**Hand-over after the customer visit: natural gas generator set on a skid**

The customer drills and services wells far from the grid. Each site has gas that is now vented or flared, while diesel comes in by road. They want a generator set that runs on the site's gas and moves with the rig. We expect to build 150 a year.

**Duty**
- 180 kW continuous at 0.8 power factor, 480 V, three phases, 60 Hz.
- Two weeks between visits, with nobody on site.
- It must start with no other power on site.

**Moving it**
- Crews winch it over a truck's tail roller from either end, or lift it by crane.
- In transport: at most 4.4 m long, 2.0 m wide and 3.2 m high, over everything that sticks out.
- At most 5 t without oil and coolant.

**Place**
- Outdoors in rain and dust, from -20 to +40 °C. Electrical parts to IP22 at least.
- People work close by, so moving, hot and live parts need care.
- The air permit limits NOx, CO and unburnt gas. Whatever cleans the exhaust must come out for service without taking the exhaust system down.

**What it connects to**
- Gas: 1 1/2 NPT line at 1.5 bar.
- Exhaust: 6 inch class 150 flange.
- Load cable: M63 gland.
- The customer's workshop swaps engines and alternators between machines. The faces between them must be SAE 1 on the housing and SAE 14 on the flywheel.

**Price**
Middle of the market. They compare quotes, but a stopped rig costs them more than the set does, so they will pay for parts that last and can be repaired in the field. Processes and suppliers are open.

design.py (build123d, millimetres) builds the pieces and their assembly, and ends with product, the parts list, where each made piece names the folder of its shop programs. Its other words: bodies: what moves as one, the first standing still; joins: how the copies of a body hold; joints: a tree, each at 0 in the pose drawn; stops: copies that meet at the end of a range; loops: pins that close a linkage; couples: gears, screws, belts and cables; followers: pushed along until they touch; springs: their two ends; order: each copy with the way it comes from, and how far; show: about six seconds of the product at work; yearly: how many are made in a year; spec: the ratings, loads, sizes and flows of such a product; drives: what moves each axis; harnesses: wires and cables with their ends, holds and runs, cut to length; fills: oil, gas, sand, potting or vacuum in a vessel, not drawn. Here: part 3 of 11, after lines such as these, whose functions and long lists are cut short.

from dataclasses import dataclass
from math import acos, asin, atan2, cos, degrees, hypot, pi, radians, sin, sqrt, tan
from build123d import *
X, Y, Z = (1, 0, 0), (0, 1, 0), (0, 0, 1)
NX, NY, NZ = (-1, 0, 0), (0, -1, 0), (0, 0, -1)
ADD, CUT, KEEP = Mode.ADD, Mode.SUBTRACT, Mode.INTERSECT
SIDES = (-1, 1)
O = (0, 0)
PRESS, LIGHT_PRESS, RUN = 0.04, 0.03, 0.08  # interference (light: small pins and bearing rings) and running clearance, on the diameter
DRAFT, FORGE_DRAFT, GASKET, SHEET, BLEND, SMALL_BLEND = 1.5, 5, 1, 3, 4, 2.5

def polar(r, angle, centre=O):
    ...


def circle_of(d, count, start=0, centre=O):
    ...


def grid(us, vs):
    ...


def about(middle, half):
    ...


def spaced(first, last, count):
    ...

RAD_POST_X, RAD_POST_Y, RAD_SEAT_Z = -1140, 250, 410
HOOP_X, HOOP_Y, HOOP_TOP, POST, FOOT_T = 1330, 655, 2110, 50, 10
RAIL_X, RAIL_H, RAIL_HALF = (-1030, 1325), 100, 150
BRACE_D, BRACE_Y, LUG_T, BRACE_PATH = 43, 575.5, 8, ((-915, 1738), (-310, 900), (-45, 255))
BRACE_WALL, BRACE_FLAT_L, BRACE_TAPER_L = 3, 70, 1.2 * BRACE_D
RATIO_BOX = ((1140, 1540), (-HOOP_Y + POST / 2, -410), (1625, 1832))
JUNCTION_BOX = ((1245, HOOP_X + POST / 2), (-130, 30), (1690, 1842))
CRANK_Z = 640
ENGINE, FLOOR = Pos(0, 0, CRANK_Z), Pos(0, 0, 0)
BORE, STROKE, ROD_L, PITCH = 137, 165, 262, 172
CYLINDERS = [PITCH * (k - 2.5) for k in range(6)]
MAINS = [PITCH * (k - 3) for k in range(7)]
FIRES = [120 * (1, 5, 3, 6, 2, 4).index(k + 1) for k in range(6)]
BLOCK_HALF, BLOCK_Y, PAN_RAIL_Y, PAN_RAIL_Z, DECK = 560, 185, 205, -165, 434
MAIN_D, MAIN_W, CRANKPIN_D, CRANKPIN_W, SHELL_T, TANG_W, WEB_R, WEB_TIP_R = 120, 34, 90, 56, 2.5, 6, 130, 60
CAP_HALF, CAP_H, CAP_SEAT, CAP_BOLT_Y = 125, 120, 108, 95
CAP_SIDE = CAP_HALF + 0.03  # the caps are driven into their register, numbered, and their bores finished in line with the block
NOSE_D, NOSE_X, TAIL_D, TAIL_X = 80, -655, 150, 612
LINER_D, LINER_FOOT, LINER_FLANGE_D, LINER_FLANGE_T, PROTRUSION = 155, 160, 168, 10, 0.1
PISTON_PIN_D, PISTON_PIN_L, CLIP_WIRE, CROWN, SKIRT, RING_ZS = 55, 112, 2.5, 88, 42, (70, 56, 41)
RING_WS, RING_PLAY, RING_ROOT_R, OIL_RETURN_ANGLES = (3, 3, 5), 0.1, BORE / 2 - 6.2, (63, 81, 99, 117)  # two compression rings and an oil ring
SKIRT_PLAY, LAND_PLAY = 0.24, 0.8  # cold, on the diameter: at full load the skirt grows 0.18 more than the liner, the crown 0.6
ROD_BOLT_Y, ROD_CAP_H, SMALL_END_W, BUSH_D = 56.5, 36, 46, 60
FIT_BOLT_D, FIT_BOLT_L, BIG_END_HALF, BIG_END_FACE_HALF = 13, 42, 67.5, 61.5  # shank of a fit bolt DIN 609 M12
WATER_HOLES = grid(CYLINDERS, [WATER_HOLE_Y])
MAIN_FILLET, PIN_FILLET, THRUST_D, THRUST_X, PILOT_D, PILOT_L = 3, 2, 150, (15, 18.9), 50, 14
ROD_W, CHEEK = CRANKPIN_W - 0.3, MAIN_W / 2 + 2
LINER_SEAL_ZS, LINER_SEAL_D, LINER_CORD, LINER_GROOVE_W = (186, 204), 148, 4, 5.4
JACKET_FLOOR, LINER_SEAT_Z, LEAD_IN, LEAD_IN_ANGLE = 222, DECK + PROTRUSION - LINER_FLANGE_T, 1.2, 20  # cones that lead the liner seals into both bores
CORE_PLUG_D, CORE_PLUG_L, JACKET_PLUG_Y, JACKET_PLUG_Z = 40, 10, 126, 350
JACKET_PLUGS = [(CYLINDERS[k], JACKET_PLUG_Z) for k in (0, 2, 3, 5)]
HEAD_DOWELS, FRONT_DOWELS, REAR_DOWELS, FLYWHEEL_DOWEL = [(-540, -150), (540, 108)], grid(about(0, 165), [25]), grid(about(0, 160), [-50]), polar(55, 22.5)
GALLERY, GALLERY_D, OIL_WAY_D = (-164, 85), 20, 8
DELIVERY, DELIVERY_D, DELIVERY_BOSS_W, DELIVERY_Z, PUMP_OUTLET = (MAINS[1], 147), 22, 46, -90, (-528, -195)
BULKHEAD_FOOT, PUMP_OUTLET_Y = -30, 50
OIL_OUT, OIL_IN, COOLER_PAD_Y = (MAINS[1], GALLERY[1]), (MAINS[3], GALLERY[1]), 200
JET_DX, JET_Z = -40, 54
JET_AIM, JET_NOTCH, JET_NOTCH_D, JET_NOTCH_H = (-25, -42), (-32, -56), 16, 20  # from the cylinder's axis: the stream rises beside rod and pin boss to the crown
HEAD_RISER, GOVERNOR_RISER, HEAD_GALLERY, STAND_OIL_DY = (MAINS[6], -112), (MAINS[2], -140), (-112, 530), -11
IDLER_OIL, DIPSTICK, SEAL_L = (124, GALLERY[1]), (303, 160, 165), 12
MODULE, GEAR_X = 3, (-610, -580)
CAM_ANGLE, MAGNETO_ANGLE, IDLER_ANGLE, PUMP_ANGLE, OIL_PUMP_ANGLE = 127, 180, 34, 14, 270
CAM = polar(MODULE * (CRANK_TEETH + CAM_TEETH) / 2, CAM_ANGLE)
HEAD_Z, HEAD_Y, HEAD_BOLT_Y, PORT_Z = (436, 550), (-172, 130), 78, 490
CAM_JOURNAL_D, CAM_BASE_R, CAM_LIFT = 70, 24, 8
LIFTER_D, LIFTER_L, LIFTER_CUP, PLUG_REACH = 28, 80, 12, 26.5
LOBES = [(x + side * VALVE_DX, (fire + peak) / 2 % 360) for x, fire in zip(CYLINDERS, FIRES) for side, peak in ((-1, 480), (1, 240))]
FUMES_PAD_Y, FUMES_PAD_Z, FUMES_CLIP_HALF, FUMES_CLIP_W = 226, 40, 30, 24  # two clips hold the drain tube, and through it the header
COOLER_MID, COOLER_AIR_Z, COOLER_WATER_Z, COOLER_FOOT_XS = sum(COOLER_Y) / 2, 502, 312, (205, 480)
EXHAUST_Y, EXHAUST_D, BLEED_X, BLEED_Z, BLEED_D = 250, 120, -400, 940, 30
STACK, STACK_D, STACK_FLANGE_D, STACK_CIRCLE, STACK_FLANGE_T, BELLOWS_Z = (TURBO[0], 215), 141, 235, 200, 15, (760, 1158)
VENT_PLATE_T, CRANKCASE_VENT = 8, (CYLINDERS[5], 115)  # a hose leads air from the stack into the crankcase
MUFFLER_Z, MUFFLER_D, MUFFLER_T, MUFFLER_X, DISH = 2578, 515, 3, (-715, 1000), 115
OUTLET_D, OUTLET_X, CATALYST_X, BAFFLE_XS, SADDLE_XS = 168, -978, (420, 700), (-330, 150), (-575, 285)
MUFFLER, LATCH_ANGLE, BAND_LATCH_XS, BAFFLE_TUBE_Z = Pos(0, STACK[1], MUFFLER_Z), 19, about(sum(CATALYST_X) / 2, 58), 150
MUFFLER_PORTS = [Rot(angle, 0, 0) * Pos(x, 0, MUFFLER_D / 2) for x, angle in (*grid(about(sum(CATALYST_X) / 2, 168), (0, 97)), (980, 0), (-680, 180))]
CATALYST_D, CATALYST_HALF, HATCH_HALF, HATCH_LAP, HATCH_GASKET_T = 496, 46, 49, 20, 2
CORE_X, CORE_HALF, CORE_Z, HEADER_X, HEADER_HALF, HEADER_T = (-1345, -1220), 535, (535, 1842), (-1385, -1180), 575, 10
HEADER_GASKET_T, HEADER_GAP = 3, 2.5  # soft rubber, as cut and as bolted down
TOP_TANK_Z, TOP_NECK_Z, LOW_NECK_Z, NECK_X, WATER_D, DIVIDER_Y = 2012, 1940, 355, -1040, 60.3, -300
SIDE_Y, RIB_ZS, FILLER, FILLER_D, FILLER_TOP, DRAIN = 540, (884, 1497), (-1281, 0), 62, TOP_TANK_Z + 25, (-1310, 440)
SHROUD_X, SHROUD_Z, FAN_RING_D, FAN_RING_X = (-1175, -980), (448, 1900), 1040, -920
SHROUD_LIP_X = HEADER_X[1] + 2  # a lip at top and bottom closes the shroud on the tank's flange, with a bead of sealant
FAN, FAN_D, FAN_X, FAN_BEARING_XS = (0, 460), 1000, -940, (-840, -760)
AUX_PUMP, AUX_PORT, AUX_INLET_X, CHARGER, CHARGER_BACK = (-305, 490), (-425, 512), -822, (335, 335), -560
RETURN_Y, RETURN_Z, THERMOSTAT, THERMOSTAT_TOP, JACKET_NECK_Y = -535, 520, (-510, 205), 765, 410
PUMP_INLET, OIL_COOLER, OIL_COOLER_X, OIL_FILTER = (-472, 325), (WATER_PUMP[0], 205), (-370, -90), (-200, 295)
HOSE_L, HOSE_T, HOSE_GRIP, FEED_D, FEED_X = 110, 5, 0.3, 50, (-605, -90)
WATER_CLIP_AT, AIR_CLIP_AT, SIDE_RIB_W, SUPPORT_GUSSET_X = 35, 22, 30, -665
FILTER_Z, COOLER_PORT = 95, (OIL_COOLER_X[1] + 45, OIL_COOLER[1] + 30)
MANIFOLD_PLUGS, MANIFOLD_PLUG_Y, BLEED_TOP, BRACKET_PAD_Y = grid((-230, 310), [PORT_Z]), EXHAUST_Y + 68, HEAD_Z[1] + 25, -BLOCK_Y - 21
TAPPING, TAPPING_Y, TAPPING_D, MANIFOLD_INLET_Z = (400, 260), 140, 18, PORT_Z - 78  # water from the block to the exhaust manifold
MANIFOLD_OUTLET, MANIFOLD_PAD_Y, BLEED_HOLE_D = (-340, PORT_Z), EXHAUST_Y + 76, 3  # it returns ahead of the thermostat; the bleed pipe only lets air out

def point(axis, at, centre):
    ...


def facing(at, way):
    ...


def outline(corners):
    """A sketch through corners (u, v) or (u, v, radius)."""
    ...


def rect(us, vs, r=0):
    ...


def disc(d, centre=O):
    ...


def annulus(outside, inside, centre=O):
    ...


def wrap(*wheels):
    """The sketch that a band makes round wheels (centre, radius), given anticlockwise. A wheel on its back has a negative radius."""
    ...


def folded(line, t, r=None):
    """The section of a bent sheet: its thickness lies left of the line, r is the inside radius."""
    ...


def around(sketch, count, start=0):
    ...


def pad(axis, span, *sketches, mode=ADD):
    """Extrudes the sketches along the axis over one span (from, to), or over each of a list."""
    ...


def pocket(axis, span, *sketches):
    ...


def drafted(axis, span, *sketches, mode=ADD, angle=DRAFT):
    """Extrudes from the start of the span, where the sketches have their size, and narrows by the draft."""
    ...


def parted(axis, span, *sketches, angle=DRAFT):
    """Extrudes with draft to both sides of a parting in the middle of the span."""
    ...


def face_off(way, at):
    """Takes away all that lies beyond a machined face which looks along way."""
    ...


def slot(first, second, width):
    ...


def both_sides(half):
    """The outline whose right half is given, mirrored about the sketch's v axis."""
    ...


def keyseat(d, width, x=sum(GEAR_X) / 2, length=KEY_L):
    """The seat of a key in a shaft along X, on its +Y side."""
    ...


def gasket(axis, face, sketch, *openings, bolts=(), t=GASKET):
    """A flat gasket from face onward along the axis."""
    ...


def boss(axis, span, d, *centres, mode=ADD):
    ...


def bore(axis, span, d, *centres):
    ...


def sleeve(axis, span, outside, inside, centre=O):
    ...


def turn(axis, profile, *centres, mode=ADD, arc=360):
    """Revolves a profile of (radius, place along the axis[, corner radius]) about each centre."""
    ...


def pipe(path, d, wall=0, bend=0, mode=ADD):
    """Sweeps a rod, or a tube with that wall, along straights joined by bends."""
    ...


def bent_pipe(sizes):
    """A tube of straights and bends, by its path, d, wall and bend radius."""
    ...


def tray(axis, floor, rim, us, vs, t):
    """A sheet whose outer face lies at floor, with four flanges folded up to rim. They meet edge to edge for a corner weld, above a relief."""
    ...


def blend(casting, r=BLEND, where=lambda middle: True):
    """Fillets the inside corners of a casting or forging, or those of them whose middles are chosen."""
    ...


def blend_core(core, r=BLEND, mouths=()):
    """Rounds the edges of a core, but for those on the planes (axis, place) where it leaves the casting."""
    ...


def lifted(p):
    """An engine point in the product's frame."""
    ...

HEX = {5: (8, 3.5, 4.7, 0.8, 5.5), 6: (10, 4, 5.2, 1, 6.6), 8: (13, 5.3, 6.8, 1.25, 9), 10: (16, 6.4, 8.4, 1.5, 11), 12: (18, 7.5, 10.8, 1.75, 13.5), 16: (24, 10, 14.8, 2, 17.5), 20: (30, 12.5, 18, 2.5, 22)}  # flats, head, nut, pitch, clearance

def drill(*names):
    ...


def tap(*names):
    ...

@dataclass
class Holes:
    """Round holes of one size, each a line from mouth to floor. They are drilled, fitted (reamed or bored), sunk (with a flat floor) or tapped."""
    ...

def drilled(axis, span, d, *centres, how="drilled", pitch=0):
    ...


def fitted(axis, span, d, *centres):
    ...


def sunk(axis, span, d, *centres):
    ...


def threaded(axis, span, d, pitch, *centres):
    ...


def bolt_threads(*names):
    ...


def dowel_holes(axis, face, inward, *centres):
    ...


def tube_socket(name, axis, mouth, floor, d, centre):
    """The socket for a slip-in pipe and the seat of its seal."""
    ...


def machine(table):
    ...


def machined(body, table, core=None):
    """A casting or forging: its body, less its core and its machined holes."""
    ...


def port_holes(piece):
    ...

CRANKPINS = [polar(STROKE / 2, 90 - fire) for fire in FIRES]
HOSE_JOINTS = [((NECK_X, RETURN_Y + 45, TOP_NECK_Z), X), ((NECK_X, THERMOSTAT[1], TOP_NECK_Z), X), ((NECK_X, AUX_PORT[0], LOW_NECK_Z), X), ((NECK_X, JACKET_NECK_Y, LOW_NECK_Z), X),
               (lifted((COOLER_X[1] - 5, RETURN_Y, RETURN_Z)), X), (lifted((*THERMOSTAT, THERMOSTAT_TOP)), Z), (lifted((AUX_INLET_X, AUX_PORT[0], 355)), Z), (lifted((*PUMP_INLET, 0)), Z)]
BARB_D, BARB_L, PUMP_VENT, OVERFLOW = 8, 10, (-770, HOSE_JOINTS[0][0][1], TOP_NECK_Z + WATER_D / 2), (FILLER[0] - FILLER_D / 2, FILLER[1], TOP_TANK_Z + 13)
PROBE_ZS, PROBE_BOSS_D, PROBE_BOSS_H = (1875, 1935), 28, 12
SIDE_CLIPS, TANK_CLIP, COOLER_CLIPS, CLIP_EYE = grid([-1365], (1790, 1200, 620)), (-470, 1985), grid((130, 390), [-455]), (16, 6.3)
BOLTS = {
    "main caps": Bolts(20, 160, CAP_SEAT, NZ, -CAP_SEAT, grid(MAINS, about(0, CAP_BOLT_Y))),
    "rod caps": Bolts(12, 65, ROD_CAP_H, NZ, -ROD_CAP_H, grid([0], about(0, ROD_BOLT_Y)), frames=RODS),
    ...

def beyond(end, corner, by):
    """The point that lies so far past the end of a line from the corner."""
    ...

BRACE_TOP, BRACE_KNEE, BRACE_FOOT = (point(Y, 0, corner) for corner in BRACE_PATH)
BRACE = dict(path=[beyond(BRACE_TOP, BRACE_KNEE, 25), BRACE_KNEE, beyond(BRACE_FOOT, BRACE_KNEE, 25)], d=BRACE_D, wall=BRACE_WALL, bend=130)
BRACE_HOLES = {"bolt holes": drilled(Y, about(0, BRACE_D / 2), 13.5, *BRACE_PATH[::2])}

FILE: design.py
def pressed_end():
    """The end of a brace along Z, pressed flat against its +Y side."""
    flat_t, round_at = 2 * BRACE_WALL, BRACE_FLAT_L + BRACE_TAPER_L

    def section(z, height, inset=0):
        straight = max(pi * (BRACE_D - height) / 2, 0.1)
        return Pos(0, (BRACE_D - height) / 2, z) * slot((-straight / 2, 0), (straight / 2, 0), max(height - 2 * inset, 0.1))

    with BuildPart() as p:
        pad(Z, (0, BRACE_FLAT_L), rect(about(0, pi * (BRACE_D - BRACE_WALL) / 4 + BRACE_WALL / 2), (BRACE_D / 2 - flat_t, BRACE_D / 2)))
        for inset, mode in ((0, ADD), (BRACE_WALL, CUT)):
            loft([section(BRACE_FLAT_L, flat_t, inset), section(round_at, BRACE_D, inset)], ruled=True, mode=mode)
    return p.part


def make_left_radiator_brace():
    ends = BRACE["path"][::2]
    top, foot = (beyond(end, BRACE_KNEE, -BRACE_FLAT_L - BRACE_TAPER_L) for end in ends)
    with BuildPart() as p:
        add(bent_pipe(BRACE | {"path": [top, BRACE_KNEE, foot]}))
        for end, side in zip(ends, (Y, NY)):
            way = Vector(BRACE_KNEE) - end
            add(Plane(end, x_dir=Vector(side).cross(way), z_dir=way) * pressed_end())
        machine(BRACE_HOLES)
    return p.part


def make_right_radiator_brace():
    with BuildPart() as p:
        mirror(make_left_radiator_brace(), Plane.XZ)
    return p.part


def make_ratio_control_box():
    xs, ys, zs = RATIO_BOX
    with BuildPart() as p:
        pad(X, (xs[0], xs[1] - 22), rect(ys, zs, 6))
        pad(X, (xs[1] - 22, xs[1] - 20), rect((ys[0] + 3, ys[1] - 3), (zs[0] + 3, zs[1] - 3), 4))
        pad(X, (xs[1] - 20, xs[1]), rect(ys, zs, 6))
        tap("ratio box")
    return p.part


def make_junction_box():
    xs, ys, zs = JUNCTION_BOX
    with BuildPart() as p:
        pad(X, xs, rect(ys, zs, 6))
        pad(X, (xs[0], xs[0] + 14), rect((ys[0] - 2, ys[1] + 2), (zs[0] - 2, zs[1] + 2), 8))
        tap("junction box")
    return p.part


# ---- Muffler
DISHED = folded([(MUFFLER_D / 2, 0), (MUFFLER_D / 2, 55), (110, DISH), (0, DISH)], MUFFLER_T, 70)
MUFFLER_INLET = {"inlet": sunk(Z, (-MUFFLER_D / 2, 20 - MUFFLER_D / 2), STACK_D, (STACK[0], 0))}


def make_muffler_shell():
    with BuildPart() as p:
        sleeve(X, MUFFLER_X, MUFFLER_D, MUFFLER_D - 2 * MUFFLER_T)
        machine(MUFFLER_INLET)
        pocket(X, about(sum(CATALYST_X) / 2, HATCH_HALF), Rot(0, 0, LATCH_ANGLE) * rect(about(0, MUFFLER_D), (0, MUFFLER_D)))  # catalyst hatch
        with Locations(MUFFLER_PORTS):
            Cylinder(13, 20, mode=CUT)
    return p.part


def make_muffler_socket():
    with BuildPart() as p:
        turn(Z, [(0, -2), (23, -2), (23, 2), (13, 7), (0, 7)])
        bore(X, about(0, 25), MUFFLER_D, (0, -MUFFLER_D / 2))
        boss(Z, (-5, 12), 26)
        pad(Z, (12, 22), outline(circle_of(22, 6)))
        bore(Z, (-5, 2), 18)
    return p.part


def make_muffler_rear_head():
    with BuildPart() as p:
        turn(X, DISHED)
    return p.part


def make_muffler_front_head():
    with BuildPart() as p:
        turn(X, DISHED)
        bore(X, (0, DISH), OUTLET_D)
    return p.part


def make_muffler_baffle():
    with BuildPart() as p:
        boss(X, (0, MUFFLER_T), MUFFLER_D - 2 * MUFFLER_T)
        bore(X, (0, MUFFLER_T), STACK_D, (0, BAFFLE_TUBE_Z))
    return p.part


def make_baffle_tube():
    with BuildPart() as p:
        sleeve(X, about(0, 180), STACK_D, STACK_D - 2 * MUFFLER_T)
        for axis in (Y, Z):
            bore(axis, about(0, STACK_D), 20, *grid(spaced(-150, -45, 4), [0]))
    return p.part


def make_catalyst_ring():
    with BuildPart() as p:
        sleeve(X, about(0, MUFFLER_T / 2), MUFFLER_D - 2 * MUFFLER_T, 450)
    return p.part


def make_catalyst():
    with BuildPart() as p:
        boss(X, about(0, CATALYST_HALF), CATALYST_D)
        boss(X, about(0, CATALYST_HALF - 10), MUFFLER_D - 2 * MUFFLER_T - 0.2)  # soft fibre mat, which takes up growth and out-of-round
        sleeve(X, about(0, HATCH_HALF), CATALYST_D - 4, 474)  # soft fibre ropes, which seal on the rings
        bore(X, [(side * CATALYST_HALF, side * (CATALYST_HALF - 4)) for side in SIDES], 470)
    return p.part


def make_catalyst_band():
    with BuildPart() as p:
        sleeve(X, CATALYST_X, MUFFLER_D + 2 * MUFFLER_T, MUFFLER_D)
        pocket(X, CATALYST_X, rect(about(0, MUFFLER_D), (-MUFFLER_D, HATCH_LAP + 4)))
    return p.part


COVER_BORE = MUFFLER_D + 2 * HATCH_GASKET_T


def hatch_wrap(inside, t):
    """A layer over the hatch, which laps both of its edges."""
    with BuildPart() as p:
        sleeve(X, CATALYST_X, inside + 2 * t, inside)
        pocket(X, CATALYST_X, rect(about(0, MUFFLER_D), (-MUFFLER_D, -HATCH_LAP)))
    return p.part


def make_catalyst_cover():
    return hatch_wrap(COVER_BORE, MUFFLER_T)


def make_hatch_gasket():
    return hatch_wrap(MUFFLER_D, HATCH_GASKET_T)


def seat_on_band(inside):
    bore(X, about(0, 40), inside + 2 * MUFFLER_T, (MUFFLER_D / 2 + MUFFLER_T, 0))
    drill("band")


def make_band_latch():
    with BuildPart() as p:
        pad(X, [(-30, -24), (24, 30)], outline([(-24, -100, 6), (25, -100), (25, -HATCH_LAP - 4), (-3, -HATCH_LAP - 4), (-3, 40, 6), (-24, 40, 6)]))
        pad(X, about(0, 30), rect((-26, 25), (-62, -46), 3))
        seat_on_band(MUFFLER_D)
    return p.part


BAND_LUG_W, BAND_LUG_Y, BAND_LUG_Z = 70, -26, (44, BOLTS["band"].seat)


def make_band_lug():
    with BuildPart() as p:
        pad(X, about(0, BAND_LUG_W / 2), rect((BAND_LUG_Y, 25), BAND_LUG_Z))
        seat_on_band(COVER_BORE)
    return p.part


def make_muffler_outlet():
    with BuildPart() as p:
        sleeve(X, (OUTLET_X, MUFFLER_X[0] + 100), OUTLET_D, OUTLET_D - 2 * MUFFLER_T)
    return p.part


def make_outlet_flange():  # 6 inch class 150 drilling
    with BuildPart() as p:
        sleeve(X, (-4, 8), 279, OUTLET_D)
        bore(X, (-4, 8), 22, *circle_of(241.3, 8, 22.5))
    return p.part


def make_muffler_eye():
    with BuildPart() as p:
        sleeve(Y, about(0, 4), 84, 52, (104, 232))
        pocket(Y, about(0, 4), outline([O, (0, MUFFLER_D / 2), (55, MUFFLER_D / 2, 70 + MUFFLER_T), (DISH, 110), (DISH, 0)]))
    return p.part


RISER_HOLES = {"probe holes": drilled(X, (STACK_D / 2, STACK_D / 2 - 10), PROBE_BOSS_D, *grid([0], PROBE_ZS))}
PROBE_THREAD = {"probe thread": threaded(Z, (0, -PROBE_BOSS_H - 6), 18, 1.5)}


def make_exhaust_riser():
    with BuildPart() as p:
        sleeve(Z, (CRANK_Z + BELLOWS_Z[1] + 4, MUFFLER_Z - 200), STACK_D, STACK_D - 2 * MUFFLER_T)
        machine(RISER_HOLES)
    return p.part


def make_probe_boss():
    with BuildPart() as p:
        boss(Z, (-PROBE_BOSS_H - 6, 0), PROBE_BOSS_D - RUN)
        chamfer(p.edges().filter_by(GeomType.CIRCLE), 1)
        machine(PROBE_THREAD)
    return p.part


def exhaust_probe(tip_d, reach, d):
    with BuildPart() as p:
        turn(Z, [(0, -reach), (tip_d / 2, -reach, 2), (tip_d / 2, -11), (9, -11), (9, 0), (d / 2, 0), (d / 2, 50, 3), (0, 50)])
        pad(Z, (0, 9), outline(circle_of(25.4, 6)))
    return p.part


def make_oxygen_probe():
    return exhaust_probe(12, 32, 17)


def make_thermocouple():
    return exhaust_probe(6, 70, 10)


RISER_FLANGE_HOLES = {"bolt holes": drilled(Z, (STACK_FLANGE_T, 0), 17.5, *circle_of(STACK_CIRCLE, 4, 45))}


def make_riser_flange():
    with BuildPart() as p:
        sleeve(Z, (0, STACK_FLANGE_T), STACK_FLANGE_D, STACK_D)
        machine(RISER_FLANGE_HOLES)
    return p.part


def make_muffler_saddle():
    foot = HOOP_TOP + RAIL_H + FOOT_T - MUFFLER_Z
    with BuildPart() as p:
        pad(X, about(0, LUG_T / 2), outline([(-175, foot), (175, foot), (272, -130), (272, -50), (-272, -50), (-272, -130)]))
        bore(X, about(0, LUG_T), MUFFLER_D)
    return p.part


def make_saddle_foot():
    with BuildPart() as p:
        pad(Z, (0, FOOT_T), rect((-30, 64), about(0, 178), 5))
        pocket(Z, (0, FOOT_T), *(slot(*grid(about(42, 4), [y]), 13.5) for y in about(0, RAIL_HALF)))  # the hot shell grows 5 between its saddles
    return p.part


def make_exhaust_bellows():
    low, high = BELLOWS_Z[0], BELLOWS_Z[1] - GASKET
    folds = [corner for z in spaced(low + 80, high - 80, 18) for corner in ((68, z - 5), (73, z - 2), (73, z + 2), (68, z + 5))]
    with BuildPart() as p:
        turn(Z, [(65, low), (68, low), *folds, (68, high), (65, high)], STACK)
        for span in ((low, low + STACK_FLANGE_T), (BELLOWS_Z[1] - STACK_FLANGE_T, high)):
            sleeve(Z, span, STACK_FLANGE_D, 130, STACK)
        drill("bellows foot", "bellows top")
    return p.part


# ---- Radiator
TANK_X, TANK_HALF, TANK_WALL, HEADER = (CORE_X[0] - 5, CORE_X[1] + 8), SIDE_Y + 5, 9, rect(HEADER_X, about(0, HEADER_HALF), 8)
TANK_ROOMS = [rect((TANK_X[0] + TANK_WALL, TANK_X[1] - TANK_WALL), ys, 8) for ys in ((TANK_WALL - TANK_HALF, DIVIDER_Y - 5), (DIVIDER_Y + 5, TANK_HALF - TANK_WALL))]  # one for each circuit
TANK_JOINTS, TANK_FLOOR, NECK_END = (CORE_Z[0] - HEADER_GAP, CORE_Z[1] + HEADER_GAP), RAD_SEAT_Z + 3, NECK_X - 2
TOP_NECKS, LOW_NECKS = [at[1:] for at, _ in HOSE_JOINTS[:2]], [[(FILLER[0], y, TANK_FLOOR + TANK_WALL), (FILLER[0], y, z), (NECK_END, y, z)] for (_, y, z), _ in HOSE_JOINTS[2:4]]


def radiator_tank(joint, far):
    """The body of a tank from its flange to its far face."""
    pad(Z, (joint, joint + (12 if far > joint else -12)), HEADER)
    pad(Z, (joint, far), rect(TANK_X, about(0, TANK_HALF), 16))


def make_radiator_core():
    low, high = CORE_Z
    with BuildPart() as p:
        pad(Z, CORE_Z, rect(CORE_X, about(0, CORE_HALF)))
        pocket(Z, CORE_Z, *(rect(about(x, 8), about(y, 8)) for x, y in grid(CORE_X, spaced(-515, 515, 42))))
        pad(Z, [(low, low + HEADER_T), (high - HEADER_T, high)], HEADER)
        pocket(Z, CORE_Z, *(rect((CORE_X[0] + 15, CORE_X[1] - 15), about(y, 3)) for y in spaced(-480, 480, 9)))  # tubes
        drill("top header", "bottom header", "side tops", "side bottoms")
    return p.part


def make_header_gasket():
    return gasket(Z, 0, HEADER, *TANK_ROOMS, bolts=["top header", "side tops"], t=HEADER_GASKET_T)


def top_tank_body():
    with BuildPart() as p:
        radiator_tank(TANK_JOINTS[1], TOP_TANK_Z)
        boss(X, (CORE_X[1], NECK_END), WATER_D, *TOP_NECKS)
        boss(Z, (TOP_TANK_Z, FILLER_TOP), FILLER_D, FILLER)
        blend(p.part)
    return p.part


def top_tank_core():
    with BuildPart() as p:
        pad(Z, (TANK_JOINTS[1], TOP_TANK_Z - TANK_WALL), *TANK_ROOMS)
        bore(Z, (TOP_TANK_Z - 32, TOP_TANK_Z), 30, *BOLTS["cradle"].centres)
        bore(X, (TANK_X[0], TANK_X[0] + 14), 14, TANK_CLIP)
        boss(X, (CORE_X[1] - 5, NECK_END), WATER_D - 14, *TOP_NECKS)
        boss(Y, about(DIVIDER_Y, 10), 24, (FILLER[0], TOP_TANK_Z - 32))  # the only link between the circuits: it fills and vents, and nothing circulates through it
        blend_core(p.part, mouths=[(Z, TANK_JOINTS[1]), (X, NECK_END)])
    return p.part


TOP_TANK_HOLES = {
    "cap thread": threaded(Z, (FILLER_TOP, FILLER_TOP - 10), 42, 2, FILLER),
    "cap seat": sunk(Z, (FILLER_TOP, FILLER_TOP - 21), 40, FILLER),
    "filler throat": drilled(Z, (FILLER_TOP - 21, TOP_TANK_Z - TANK_WALL), 30, FILLER),
    "overflow hole": fitted(X, (OVERFLOW[0], FILLER[0] - 18), BARB_D, OVERFLOW[1:]),
    "clip thread": threaded(X, (TANK_X[0], TANK_X[0] + 8), 5, 0.8, TANK_CLIP),
    **bolt_threads("top header", "side tops", "cradle"),
}


def make_top_tank():
    return machined(top_tank_body(), TOP_TANK_HOLES, top_tank_core())


def bottom_tank_body():
    with BuildPart() as p:
        radiator_tank(TANK_JOINTS[0], TANK_FLOOR)
        pad(Z, (RAD_SEAT_Z, RAD_SEAT_Z + 24), *(rect((CORE_X[1], RAD_POST_X + 50), about(side * RAD_POST_Y, 90), 8) for side in SIDES))
        pad(Z, (TANK_FLOOR, TANK_FLOOR + TANK_WALL), rect((-1475, CORE_X[0]), about(0, SIDE_Y - 15), 8))
        for neck in LOW_NECKS:
            pipe(neck, WATER_D, bend=45)
        blend(p.part, SMALL_BLEND, lambda middle: middle.X < CORE_X[1] or middle.Z > RAD_SEAT_Z + 30)
    return p.part


def bottom_tank_core():
    with BuildPart() as p:
        pad(Z, (TANK_JOINTS[0], TANK_FLOOR + TANK_WALL), *TANK_ROOMS)
        for neck in LOW_NECKS:
            pipe(neck, WATER_D - 14, bend=45)
        blend_core(p.part, mouths=[(Z, TANK_JOINTS[0]), (X, NECK_END)])
    return p.part


BOTTOM_TANK_HOLES = {
    **{f"{circuit} drain thread": threaded(Y, (side * TANK_HALF, side * (TANK_HALF - TANK_WALL - 1)), 21.3, 1.814, DRAIN) for circuit, side in zip(("aftercooler", "jacket"), SIDES)},
    **bolt_threads("bottom header", "side bottoms", "radiator feet"),
}


def make_bottom_tank():
    return machined(bottom_tank_body(), BOTTOM_TANK_HOLES, bottom_tank_core())


def make_drain_cock():
    with BuildPart() as p:
        boss(Y, (0, 9), 21.3)
        pad(Y, (-45, 0), outline(circle_of(32, 6)))
        boss(Z, (0, 28), 10, (0, -28))
        pad(Z, (28, 33), rect((-45, 12), about(-28, 8), 4))
    return p.part


def make_radiator_cap():
    with BuildPart() as p:
        turn(Z, [(0, -21), (18, -21), (18, -18), (8, -18), (8, -7), (21, -7), (21, 0), (36, 0), (36, 14, 5), (0, 14)])
        pad(Z, (4, 9), rect(about(0, 48), about(0, 10), 6))
    return p.part


RADIATOR_SIDE_HOLES = {"clip threads": threaded(Y, (-SHEET, 0), 5, 0.8, *[(x, z - sum(CORE_Z) / 2) for x, z in SIDE_CLIPS])}


def make_radiator_side():
    half, lip = (CORE_Z[1] - CORE_Z[0]) / 2 - HEADER_T, SIDE_Y - HEADER_HALF
    with BuildPart() as p:
        pad(X, HEADER_X, folded([(lip, -half), (0, -half), (0, half), (lip, half)], SHEET))
        pad(Y, (-SHEET, 0), rect((HEADER_X[1], SHROUD_X[0] + 35), about(0, half - 20)))
        bore(Y, (-SHEET, 0), 9, *[(x, z - sum(CORE_Z) / 2) for x, z in BOLTS["shroud left"].centres])
        machine(RADIATOR_SIDE_HOLES)
        bore(Z, about(0, half), 9, *[(x, y + SIDE_Y) for x, y in BOLTS["side tops"].centres[::2]])
    return p.part

def make_side_rib():
    with BuildPart() as p:
        pad(X, HEADER_X, rect(about(0, SIDE_RIB_W / 2), about(0, 3)))
    return p.part


def make_fan_shroud():
    with BuildPart() as p:
        tray(X, SHROUD_X[1], SHROUD_X[0], about(0, SIDE_Y + 2 * SHEET), SHROUD_Z, SHEET)
        pocket(X, (SHROUD_X[0], SHROUD_LIP_X + 8), rect(about(0, SIDE_Y + SHEET - 0.1), SHROUD_Z))
        for wall, joint, side in zip(SHROUD_Z, CORE_Z, SIDES):
            pad(Y, about(0, SIDE_Y + SHEET - 0.3), folded([(SHROUD_LIP_X + 10, wall), (SHROUD_LIP_X, wall), (SHROUD_LIP_X, joint)][::side], SHEET))
        bore(X, about(SHROUD_X[1], SHEET), FAN_RING_D - 2 * SHEET, (0, CRANK_Z + FAN[1]))
        drill("shroud left", "shroud right", "fan guard")
    return p.part


def make_fan_ring():
    with BuildPart() as p:
        sleeve(X, (SHROUD_X[1], FAN_RING_X), FAN_RING_D, FAN_RING_D - 2 * SHEET)
    return p.part


def make_brace_ear():
    with BuildPart() as p:
        pad(Y, about(0, LUG_T / 2), outline([(-90, -50), (30, -20, 15), (30, 30, 15), (-90, 70)]))
        bore(Y, about(0, LUG_T), 13.5)
    return p.part


def make_fan_guard():
    """A frame of flat bars on edge carries the wires. It stands on four legs, two of them bolted."""
    face, rim, legs = FAN_RING_X + 6, FAN_RING_D / 2 + 12, (4, 45, 135, 176)  # no gap is wider than 8
    with BuildPart() as p:
        pad(X, (face, face + 4), *(disc(2 * r + 4) - disc(2 * r - 4) for r in spaced(100, rim - 6, 37)))
        pocket(X, (face, face + 4), rect(about(0, rim), (-rim, 2)))
        pad(X, (face + 4, face + 10), *(Rot(0, 0, angle) * rect((96, rim + 3), about(0, 3)) for angle in (24, 75, 105, 156)))
        pad(X, (face + 4, face + 24), annulus(204, 184) & rect(about(0, rim), (2, rim)), *(Rot(0, 0, angle) * rect((96, rim + 3), about(0, 3)) for angle in legs))
        pad(X, (SHROUD_X[1], face + 4), *(Rot(0, 0, angle) * rect(about(rim, 3), about(0, 3)) for angle in legs))
        pad(X, (SHROUD_X[1], SHROUD_X[1] + 4), *(Rot(0, 0, angle) * rect((rim - 6, rim + 46), about(0, 12), 4) for angle in (45, 135)))
        bore(X, (SHROUD_X[1], face), 9, *circle_of(FAN_RING_D + 90, 4, 45)[:2])
    return p.part


def water_pipe(first, corners, last, bend):
    """The sizes of a pipe between two hose joints; it stops 2 short of each."""
    return dict(path=[beyond(HOSE_JOINTS[first][0], corners[0], -2), *corners, beyond(HOSE_JOINTS[last][0], corners[-1], -2)], d=WATER_D, wall=3, bend=bend)


RETURN_PIPE = water_pipe(0, [(-285, *HOSE_JOINTS[0][0][1:]), lifted((175, RETURN_Y, RETURN_Z))], 4, 120)
RETURN_PIPE_HOLES = {"vent hole": drilled(Z, (PUMP_VENT[2], TOP_NECK_Z + 20), BARB_D + 0.2, PUMP_VENT[:2])}
OUTLET_PIPE = water_pipe(1, [(*THERMOSTAT, TOP_NECK_Z)], 5, 90)
OUTLET_PIPE_HOLES = {"bleed hole": drilled(X, (THERMOSTAT[0] + WATER_D / 2, THERMOSTAT[0] + 15), BLEED_HOLE_D, (THERMOSTAT[1], CRANK_Z + BLEED_Z))}
AUX_SUCTION_PIPE = water_pipe(2, [(AUX_INLET_X, AUX_PORT[0], LOW_NECK_Z)], 6, 120)
JACKET_SUCTION_PIPE = water_pipe(3, [(-930, JACKET_NECK_Y, LOW_NECK_Z), (-780, PUMP_INLET[1], 485), (*PUMP_INLET, 485)], 7, 100)
BLEED_PIPE = dict(path=[(THERMOSTAT[0] + 25, THERMOSTAT[1], BLEED_Z), (BLEED_X, THERMOSTAT[1], BLEED_Z), (BLEED_X, THERMOSTAT[1], HEAD_Z[1] + 5)], d=BLEED_D, wall=2, bend=60)
BLEED_PIPE_HOLES = {"cope": drilled(Z, (BLEED_Z + BLEED_D / 2, BLEED_Z - BLEED_D / 2), WATER_D, THERMOSTAT)}


def make_aftercooler_return_pipe():
    return machined(bent_pipe(RETURN_PIPE), RETURN_PIPE_HOLES)


def make_jacket_outlet_pipe():
    return machined(bent_pipe(OUTLET_PIPE), OUTLET_PIPE_HOLES)


def make_aftercooler_suction_pipe():
    return bent_pipe(AUX_SUCTION_PIPE)


def make_jacket_suction_pipe():
    return bent_pipe(JACKET_SUCTION_PIPE)


def make_bleed_pipe():
    return machined(bent_pipe(BLEED_PIPE), BLEED_PIPE_HOLES)


def make_hose_barb():
    r = (BARB_D + PRESS) / 2
    with BuildPart() as p:
        turn(Z, [(2.5, -8), (r, -8), (r, 0), (6, 0), (6, 3), (3.5, 3), (3.5, BARB_L), (2.5, BARB_L)])
    return p.part


def make_water_hose():
    with BuildPart() as p:
        sleeve(Z, about(0, HOSE_L / 2), WATER_D + 2 * HOSE_T, WATER_D - HOSE_GRIP)
    return p.part


def worm_clip(d):
    with BuildPart() as p:
        boss(Z, about(0, 6), d + 1.6)
        pad(X, about(0, 11), rect((d / 2 - 3, d / 2 + 9), about(0, 6), 3))
        bore(Z, about(0, 6), d)
    return p.part


def make_water_hose_clip():
    return worm_clip(WATER_D + 2 * HOSE_T)


# ---- Block and crank train
def tang_notch(d, side, *xs):
    """The notch for the lug that locates an upper (1) or lower (-1) bearing shell at the split."""
    return sunk(Z, (0, side * 5), TANG_W, *grid(xs or [0], [side * (d / 2 + 1)]))


def cooler_feet():
    """The two faces on which the oil cooler stands."""
    (front, rear), low, high = (about(x, 32) for x, _ in BOLTS["oil cooler"].centres[::2]), GALLERY[1] - 26, OIL_COOLER[1] + 96
    return rect(front, (low, high), 14), outline([(rear[0], low, 14), (26, low, 20), (26, low + 52, 20), (rear[1], low + 52, 10), (rear[1], high, 14), (rear[0], high, 14)])


def block_body():
    rail = PAN_RAIL_Z + 24
    with BuildPart() as p:
        pad(X, about(0, BLOCK_HALF), outline([(-PAN_RAIL_Y, PAN_RAIL_Z), (PAN_RAIL_Y, PAN_RAIL_Z), (PAN_RAIL_Y, rail, 4), (BLOCK_Y, rail, 8), (BLOCK_Y, 95, 60), (118, 190, 40), (118, DECK - 25, 6),
                                              (HEAD_Y[1], DECK - 20), (HEAD_Y[1], DECK), (HEAD_Y[0], DECK), (HEAD_Y[0], 275, 20), (-BLOCK_Y, 245, 20), (-BLOCK_Y, rail, 8), (-PAN_RAIL_Y, rail, 4)]))
        # left side: rib, bracket pads, port bosses and bolt bosses on the rail
        boss(X, (-520, -190), 30, (-BLOCK_Y + 5, 50))
        drafted(Y, (-BLOCK_Y + 5, BRACKET_PAD_Y), *(rect(about(x, 38), (35, 205), 10) for x in COOLER_FOOT_XS))
        turn(Y, [(0, -BLOCK_Y - 12), (36, -BLOCK_Y - 12, 6), (40, -BLOCK_Y + 2), (0, -BLOCK_Y + 2)], (10, 25))
        boss(Y, (-BLOCK_Y - 10, HEAD_Y[0] + 2), 36, (-325, -20), (-55, 100), (15, 110), (-25, 175), *grid((-250, GOVERNOR_RISER[0], -70), [395]))
        boss(Z, (rail - 2, rail + 14), 19, *BOLTS["pan"].centres)
        # right side: ribs, oil cooler pads, and bosses for core plugs, cross ways, earth bolt and dipstick
        pad(X, [about(x, 7) for x in MAINS[1:]], outline([(110, 100), (BLOCK_Y - 5, 100), (HEAD_Y[1] + 8, 230), (HEAD_Y[1], DECK - 20), (110, DECK - 20)]))
        pad(Y, (110, COOLER_PAD_Y), *cooler_feet())
        boss(Y, (110, JACKET_PLUG_Y), 56, *grid(CYLINDERS, [JACKET_PLUG_Z]))
        boss(Y, (110, TAPPING_Y), 56, TAPPING)
        boss(Y, (150, BLOCK_Y + 5), 28, *grid(MAINS, [GALLERY[1]]), ENGINE_EARTH)
        boss(Z, (90, DIPSTICK[2]), 36, DIPSTICK[:2])
        boss(Y, (140, COOLER_PAD_Y), 46, CRANKCASE_VENT)
        drafted(Y, (BLOCK_Y - 5, FUMES_PAD_Y), slot(*BOLTS["lower fumes clip"].centres, FUMES_CLIP_W + 2))
        blend(p.part, where=lambda middle: middle.Y < HEAD_Y[0] + 20 and middle.Z > rail + 40)
    return p.part


def crank_bay():
    """The core between two bulkheads, with the room for the cams and the rib that holds the oil gallery."""
    rib = GALLERY[0] + 18
    with BuildPart() as p:
        pad(X, about(0, (PITCH - MAIN_W) / 2), outline([(-174, PAN_RAIL_Z), (174, PAN_RAIL_Z), (174, 85, 40), (115, 172, 10), (-92, 172, 8), (-92, 212, 8), (-168, 212, 8),
                                                        (-168, 118, 8), (rib, 102, 14), (rib, JET_Z - 2, 6), (-174, JET_Z - 2, 8)]))
        chamfer([e for e in p.edges() if abs(e.center().X) > 1 and e.center().Z > PAN_RAIL_Z + 1], 3)
    return p.part


def block_core():
    with BuildPart() as p:
        with Locations(grid(CYLINDERS, [0])):
            add(crank_bay())
        pad(X, about(0, MAINS[-1] - MAIN_W), outline([(-166, PAN_RAIL_Z), (166, PAN_RAIL_Z), (166, BULKHEAD_FOOT, 2.5), (-166, BULKHEAD_FOOT, 2.5)]))
        for top, width in ((BULKHEAD_FOOT, MAIN_W), (DELIVERY_Z + 26, DELIVERY_BOSS_W)):  # the boss for the delivery pipe's coupling hangs below the sweep of the webs
            pocket(Z, (DELIVERY_Z, top), slot(DELIVERY, (DELIVERY[0], BLOCK_Y), width))
        pad(Z, (PAN_RAIL_Z, DELIVERY_Z), rect(about(DELIVERY[0], 28), (DELIVERY[1], 174)))  # room for a socket on the coupling
        pad(Z, (JACKET_FLOOR, DECK - 22), rect(about(0, 524), (-96, 106), 30) - [disc(40, c) for c in BOLTS["head"].centres])  # water jacket
        pad(Z, (270, DECK - 20), *(rect(xs, (-160, -106), 10) for xs in ((-500, GOVERNOR_RISER[0] - 14), (GOVERNOR_RISER[0] + 14, 500))))  # pushrod galleries
        pad(Z, (205, 275), *(rect(about(x, 11), (-156, -110), 8) for x in CYLINDERS))  # their drains
    return p.part


ENGINE_EARTH = (MAINS[3], -100)
EARTH_STUD = ENGINE * facing(point(Y, BLOCK_Y + 5, ENGINE_EARTH), Y)
LIFTER_SPOTS = [(x, CAM[0]) for x, _ in LOBES]
BLOCK_HOLES = {
    "shell notches": tang_notch(MAIN_D, 1, *MAINS),
    "main bore": fitted(X, about(0, BLOCK_HALF), MAIN_D + 2 * SHELL_T),
    **{f"{end} cam bore": fitted(X, (side * BLOCK_HALF, CYLINDERS[3]), CAM_JOURNAL_D, CAM) for end, side in zip(("front", "rear"), SIDES)},
    "liner bores": fitted(Z, (DECK, LINER_FOOT - 1), LINER_D, *grid(CYLINDERS, [0])),
    "liner seats": fitted(Z, (DECK, LINER_SEAT_Z), LINER_FLANGE_D + 0.2, *grid(CYLINDERS, [0])),
    "lifter guide grooves": drilled(Z, (DECK, 210), 6, *[(x, y - LIFTER_D / 2) for x, y in LIFTER_SPOTS]),
    "lifter bores": fitted(Z, (DECK, 210), LIFTER_D, *LIFTER_SPOTS),
    "water holes": drilled(Z, (DECK, DECK - 23), 16, *WATER_HOLES),
    "water inlet": drilled(Y, (COOLER_PAD_Y, 98), 40, COOLER_PORT),
    "manifold tapping": drilled(Y, (TAPPING_Y, 105), TAPPING_D, TAPPING),
    **tube_socket("manifold water pipe", Y, TAPPING_Y, TAPPING_Y - 20, BLEED_D, TAPPING),
    "core plug seats": fitted(Y, (JACKET_PLUG_Y, 105), CORE_PLUG_D, *JACKET_PLUGS),
    "oil gallery": drilled(X, about(0, BLOCK_HALF), GALLERY_D, GALLERY),
    **{f"{end} gallery plug seat": fitted(X, (side * BLOCK_HALF, side * (BLOCK_HALF - 12)), GALLERY_D + 2, GALLERY) for end, side in zip(("front", "rear"), SIDES)},
    "way to the cooler": drilled(Y, (COOLER_PAD_Y, DELIVERY[1]), 18, OIL_OUT),
    "centre cross way": drilled(Y, (COOLER_PAD_Y, GALLERY[0]), 18, OIL_IN),
    "slanted ways": Holes(OIL_WAY_D, [((x, *polar(MAIN_D / 2, CAM_ANGLE)), (x, *polar(CAM_JOURNAL_D / 2 - 4, CAM_ANGLE - 155, CAM))) for x in MAINS]),
    "oil risers": drilled(Z, (DECK, CAM[1] + 24), OIL_WAY_D, HEAD_RISER, GOVERNOR_RISER),
    "idler oil way": drilled(X, (-BLOCK_HALF, MAINS[0]), 5, IDLER_OIL),
    "jet seats": sunk(Z, (JET_Z - 12, JET_Z), 19, *[(x + JET_DX, GALLERY[0]) for x in CYLINDERS]),
    "jet threads": threaded(Z, (JET_Z, JET_Z + 14), 10, 1, *[(x + JET_DX, GALLERY[0]) for x in CYLINDERS]),
    "jet ways": drilled(Z, (JET_Z, GALLERY[1]), 6, *[(x + JET_DX, GALLERY[0]) for x in CYLINDERS]),
    "head dowel holes": dowel_holes(Z, DECK, -1, *HEAD_DOWELS),
    "front dowel holes": dowel_holes(X, -BLOCK_HALF, 1, *FRONT_DOWELS),
    "rear dowel holes": dowel_holes(X, BLOCK_HALF, -1, *REAR_DOWELS),
    "earth thread": threaded(Y, (BLOCK_Y + 5, BLOCK_Y - 11), 12, 1.75, ENGINE_EARTH),
    **port_holes("Cylinder block"),
    **bolt_threads("main caps", "head", "pan", "gear housing", "idler stub", "flywheel housing", "cooler brackets", "oil cooler", "fan bracket", "lower fumes clip"),
}


def lead_in(mouth):
    foot = mouth - LEAD_IN / tan(radians(LEAD_IN_ANGLE))
    return [(0, foot), (LINER_D / 2, foot), (LINER_D / 2 + LEAD_IN, mouth), (0, mouth)]


def make_cylinder_block():
    with BuildPart() as p:
        add(block_body())
        add(block_core(), mode=CUT)
        pocket(X, about(0, BLOCK_HALF), rect(about(0, CAP_HALF), (PAN_RAIL_Z, 0)))  # register for the main caps
        bore(X, [(side * THRUST_X[0], side * CHEEK) for side in SIDES], THRUST_D + 0.2)
        machine(BLOCK_HOLES)
        for mouth in (LINER_SEAT_Z, JACKET_FLOOR):
            turn(Z, lead_in(mouth), *grid(CYLINDERS, [0]), mode=CUT)
    return p.part


def make_cylinder_liner():
    top, r, root = DECK + PROTRUSION, (LINER_D - RUN) / 2, LINER_D / 2 - 0.8 * LINER_CORD
    grooves = [corner for low, high in (about(z, LINER_GROOVE_W / 2) for z in LINER_SEAL_ZS) for corner in ((r, low), (root, low), (root, high), (r, high))]
    with BuildPart() as p:
        turn(Z, [(BORE / 2, LINER_FOOT + 3), (BORE / 2 + 1, LINER_FOOT), (r - 2, LINER_FOOT), (r, LINER_FOOT + 5), *grooves, (r, top - LINER_FLANGE_T),
                 (LINER_FLANGE_D / 2, top - LINER_FLANGE_T), (LINER_FLANGE_D / 2, top), (BORE / 2, top)])
    return p.part


def o_ring(d, cord):
    with BuildPart() as p:
        Torus((d + cord) / 2, cord / 2)
    return p.part


def make_liner_seal():
    return o_ring(LINER_SEAL_D, LINER_CORD)


def half_shell(d, width):
    boss(Z, (0, 4.8), TANG_W - 0.1, (0, d / 2 + 1))
    bore(X, about(0, TANG_W), d + 2)
    turn(X, rect((d / 2, d / 2 + SHELL_T), about(0, width / 2)), arc=180)


def make_main_shell():
    with BuildPart() as p:
        half_shell(MAIN_D, MAIN_W - 2)
        bore(X, about(0, 3), MAIN_D + 2)  # oil groove
        pipe([(0, 0, 0), (0, *polar(MAIN_D, CAM_ANGLE))], OIL_WAY_D, mode=CUT)
    return p.part


def make_thrust_washer():
    with BuildPart() as p:
        turn(X, rect((MAIN_D / 2 + MAIN_FILLET + 0.5, THRUST_D / 2), THRUST_X), arc=180)
        pocket(X, (THRUST_X[1] - 0.6, THRUST_X[1]), *(Rot(0, 0, angle) * rect((0, THRUST_D), about(0, 3)) for angle in (60, 120)))
    return p.part


def main_cap_body():
    with BuildPart() as p:
        parted(X, about(0, MAIN_W / 2), both_sides([(CAP_HALF + 2, 2), (CAP_HALF + 2, -CAP_SEAT - 2, 8), (72, -CAP_SEAT - 2, 3), (64, -CAP_H - 2, 4)]))
        for way, at in ((Z, 0), (NZ, -CAP_H), (Y, CAP_SIDE), (NY, -CAP_SIDE)):
            face_off(way, at)
    return p.part


MAIN_CAP_HOLES = {
    "shell notch": tang_notch(MAIN_D, -1),
    "half bore": fitted(X, (MAIN_W / 2, -MAIN_W / 2), MAIN_D + 2 * SHELL_T),
    "bolt seats": sunk(Z, (-CAP_SEAT - 3, -CAP_SEAT), 40, *grid([0], about(0, CAP_BOLT_Y))),
    "bolt holes": drilled(Z, (-CAP_SEAT, 0), 22, *grid([0], about(0, CAP_BOLT_Y))),
    "oil pump threads": threaded(Z, (-CAP_H, -CAP_H + 21), 10, 1.5, *[(0, y) for _, y in BOLTS["oil pump"].centres]),
}


def make_main_cap():
    return machined(main_cap_body(), MAIN_CAP_HOLES)


def crank_web():
    """A web with its counterweight; the crankpin lies on the sketch's u axis."""
    return wrap((O, THRUST_D / 2), ((STROKE / 2, 0), WEB_TIP_R)) + (disc(2 * WEB_R) & outline([(30, 0), polar(200, 118), (-200, 0), polar(200, -118)]))


def journal(d, span, r):
    """The profile of a journal that runs into a cheek at each end through a fillet."""
    seat, (front, rear) = (d - RUN) / 2, span
    return [(0, front - 1), (seat + r + 1, front - 1), (seat + r + 1, front), (seat, front, r), (seat, rear, r), (seat + r + 1, rear), (seat + r + 1, rear + 1), (0, rear + 1)]


CRANK_NOSE = [(0, NOSE_X), (NOSE_D / 2 - 2, NOSE_X), (NOSE_D / 2, NOSE_X + 4), (NOSE_D / 2, GEAR_X[1]), (50, GEAR_X[1]), (50, MAINS[0] - CHEEK, 3), ((MAIN_D - RUN) / 2, MAINS[0] - CHEEK),
              *journal(MAIN_D, about(MAINS[0], CHEEK), MAIN_FILLET)[4:]]
CRANK_TAIL = [*journal(MAIN_D, about(MAINS[6], CHEEK), MAIN_FILLET)[:4], ((MAIN_D - RUN) / 2, BLOCK_HALF + 4, 3), (TAIL_D / 2, BLOCK_HALF + 4), (TAIL_D / 2, TAIL_X - 3), (TAIL_D / 2 - 1, TAIL_X),
              ((PILOT_D - RUN / 2) / 2, TAIL_X), ((PILOT_D - RUN / 2) / 2, TAIL_X + PILOT_L - 2), (PILOT_D / 2 - 1, TAIL_X + PILOT_L), (0, TAIL_X + PILOT_L)]
CRANK_HOLES = {
    "oil ways": Holes(OIL_WAY_D, [((x, *polar((STROKE + CRANKPIN_D) / 2 + 3, 90 - fire)), (main, *polar(-MAIN_D / 2 - 3, 90 - fire))) for x, fire, main in zip(CYLINDERS, FIRES, MAINS[:3] + MAINS[4:])]),
    "flywheel dowel hole": dowel_holes(X, TAIL_X, -1, FLYWHEEL_DOWEL),
    **bolt_threads("flywheel", "pulley"),
}


def make_crankshaft():  # cut from a forged bar
    with BuildPart() as p:
        for x, fire, pin in zip(CYLINDERS, FIRES, CRANKPINS):
            pad(X, [(x + side * CRANKPIN_W / 2, x + side * (PITCH / 2 - CHEEK)) for side in SIDES], Rot(0, 0, 90 - fire) * crank_web())
            turn(X, journal(CRANKPIN_D, about(x, CRANKPIN_W / 2), PIN_FILLET), pin)
        for profile in (CRANK_NOSE, *(journal(MAIN_D, about(x, CHEEK), MAIN_FILLET) for x in MAINS[1:-1]), CRANK_TAIL):
            turn(X, profile)
        keyseat(NOSE_D, 12)
        machine(CRANK_HOLES)
    return p.part


def big_end_flanks():
    """Bevels the flanks, so that the big end passes through the cylinder bore."""
    flank = [(ROD_W / 2 + 1, BIG_END_FACE_HALF), (0, BIG_END_HALF), (-ROD_W / 2 - 1, BIG_END_FACE_HALF)]
    pad(Z, about(0, 2 * ROD_L), outline(flank + [(-x, -y) for x, y in flank]), mode=KEEP)


def rod_forging():
    with BuildPart() as p:
        parted(X, about(0, 17), both_sides([(60, 10), (60, 42), (27, 72, 40), (20, ROD_L - 20)]), angle=FORGE_DRAFT)
        parted(X, about(0, ROD_W / 2), both_sides([(BIG_END_HALF + 1, -4), (BIG_END_HALF + 1, 37, 8), (30, 62, 30)]), angle=FORGE_DRAFT)
        big_end_flanks()
        parted(X, about(0, SMALL_END_W / 2), disc(82, (0, ROD_L)), angle=FORGE_DRAFT)
        for side in SIDES:
            drafted(X, (side * 17, side * 6), rect(about(0, 12), (80, ROD_L - 52), 10), mode=CUT, angle=2 * FORGE_DRAFT)
        blend(p.part)
    return p.part


BIG_END = fitted(X, (ROD_W / 2, -ROD_W / 2), CRANKPIN_D + 2 * SHELL_T)
ROD_HOLES = {
    "shell notch": tang_notch(CRANKPIN_D, 1),
    "big end": BIG_END,
    "small end": fitted(X, (SMALL_END_W / 2, -SMALL_END_W / 2), BUSH_D, (0, ROD_L)),
    "cap bolt threads": bolt_threads("rod caps")["rod caps threads"],
    "fit bolt seats": sunk(Z, (0, FIT_BOLT_L - ROD_CAP_H + 2), FIT_BOLT_D, *BOLTS["rod caps"].centres),
    "oil hole": drilled(Z, (ROD_L + 41, ROD_L + 28), 6),
}


def make_connecting_rod():
    with BuildPart() as p:
        add(rod_forging())
        face_off(NZ, 0)
        machine(ROD_HOLES)
    return p.part


def rod_cap_forging():
    with BuildPart() as p:
        parted(X, about(0, ROD_W / 2), both_sides([(BIG_END_HALF + 1, 4), (BIG_END_HALF + 1, -ROD_CAP_H - 3, 4), (48, -ROD_CAP_H - 3, 4), (28, -63, 40)]), angle=FORGE_DRAFT)
        big_end_flanks()
    return p.part


ROD_CAP_HOLES = {
    "shell notch": tang_notch(CRANKPIN_D, -1),
    "big end": BIG_END,
    "bolt seats": sunk(Z, (-ROD_CAP_H - 14, -ROD_CAP_H), 28, *BOLTS["rod caps"].centres),
    "fit bolt holes": fitted(Z, (0, -ROD_CAP_H), FIT_BOLT_D, *BOLTS["rod caps"].centres),
}


def make_rod_cap():
    with BuildPart() as p:
        add(rod_cap_forging())
        face_off(Z, 0)
        machine(ROD_CAP_HOLES)
    return p.part


def make_rod_bolt():
    """Its ground shank crosses the split and locates the cap on the rod."""
    d, length, shank = BOLTS["rod caps"].d, BOLTS["rod caps"].length, FIT_BOLT_D / 2
    with BuildPart() as p:
        hexagon(d, HEX[d][1])
        turn(Z, [O, (shank, 0), (shank, 1 - FIT_BOLT_L), (d / 2, -FIT_BOLT_L), (d / 2, 0.6 - length), (d / 2 - 0.6, -length), (0, -length)])
    return p.part


def make_rod_shell():
    with BuildPart() as p:
        half_shell(CRANKPIN_D, CRANKPIN_W - 2 * PIN_FILLET - 1)
    return p.part


def make_small_end_bush():
    with BuildPart() as p:
        sleeve(X, about(0, SMALL_END_W / 2), BUSH_D, PISTON_PIN_D)
        bore(Z, (0, BUSH_D), 6)
    return p.part


def piston_room():
    """The room under the crown, less the two pin bosses."""
    gap = SMALL_END_W / 2 + 1
    with BuildPart() as p:
        turn(Z, [(0, -SKIRT), (61, -SKIRT), (58, 26, 12), (52, 36, 12), (51, 48, 6), (0, 48)])
        pocket(X, about(0, BORE), both_sides([(35, -37, 33), (38, 50)]))
        pad(Y, about(0, 41), both_sides([(gap + 3, -SKIRT), (gap, 50, 6)]))
    return p.part


CLIP_GROOVES = [(side * PISTON_PIN_L / 2, side * (PISTON_PIN_L / 2 + CLIP_WIRE + 0.1)) for side in SIDES]
PISTON_HOLES = {
    "pin bore": fitted(X, (BORE / 2, -BORE / 2), PISTON_PIN_D),
    "jet notch": sunk(Z, (-SKIRT, JET_NOTCH_H - SKIRT), JET_NOTCH_D, JET_NOTCH),
    "oil returns": Holes(4, [[(*polar(side * r, angle), RING_ZS[-1] + RING_WS[-1] / 2) for r in (RING_ROOT_R, 47)] for angle, side in grid(OIL_RETURN_ANGLES, SIDES)]),
}
BOWL = [(53, CROWN), (51, CROWN - 27, 14), (0, CROWN - 27)]


def make_piston():
    skirt, land, root = (BORE - SKIRT_PLAY) / 2, (BORE - LAND_PLAY) / 2, RING_ROOT_R
    grooves = [corner for z, w in sorted(zip(RING_ZS, RING_WS)) for corner in ((land, z), (root, z), (root, z + w + RING_PLAY), (land, z + w + RING_PLAY))]
    with BuildPart() as p:
        turn(Z, [(0, -SKIRT), (skirt - 1, -SKIRT), (skirt, 2 - SKIRT), (skirt, RING_ZS[-1] - 5), (land, RING_ZS[-1] - 3), *grooves, (land, CROWN), *BOWL])
        add(piston_room(), mode=CUT)
        machine(PISTON_HOLES)
        bore(X, CLIP_GROOVES, PISTON_PIN_D + CLIP_WIRE)
    return p.part


def make_piston_ring():
    with BuildPart() as p:
        turn(Z, rect((BORE / 2 - 5.5, BORE / 2 - 0.02), (0, RING_WS[0])), arc=359.5)
    return p.part


def make_oil_ring():
    back, face, w = BORE / 2 - 4.5, BORE / 2 - 0.02, RING_WS[-1]
    with BuildPart() as p:
        turn(Z, [(back, 0), (face, 0), (face, 0.6), (face - 1.5, 1.4), (face - 1.5, w - 1.4), (face, w - 0.6), (face, w), (back, w)], arc=359.5)
        pocket(Z, about(w / 2, 0.6), *around(rect((RING_ROOT_R - 2, BORE / 2), about(0, 12)), 8, 22.5))
    return p.part
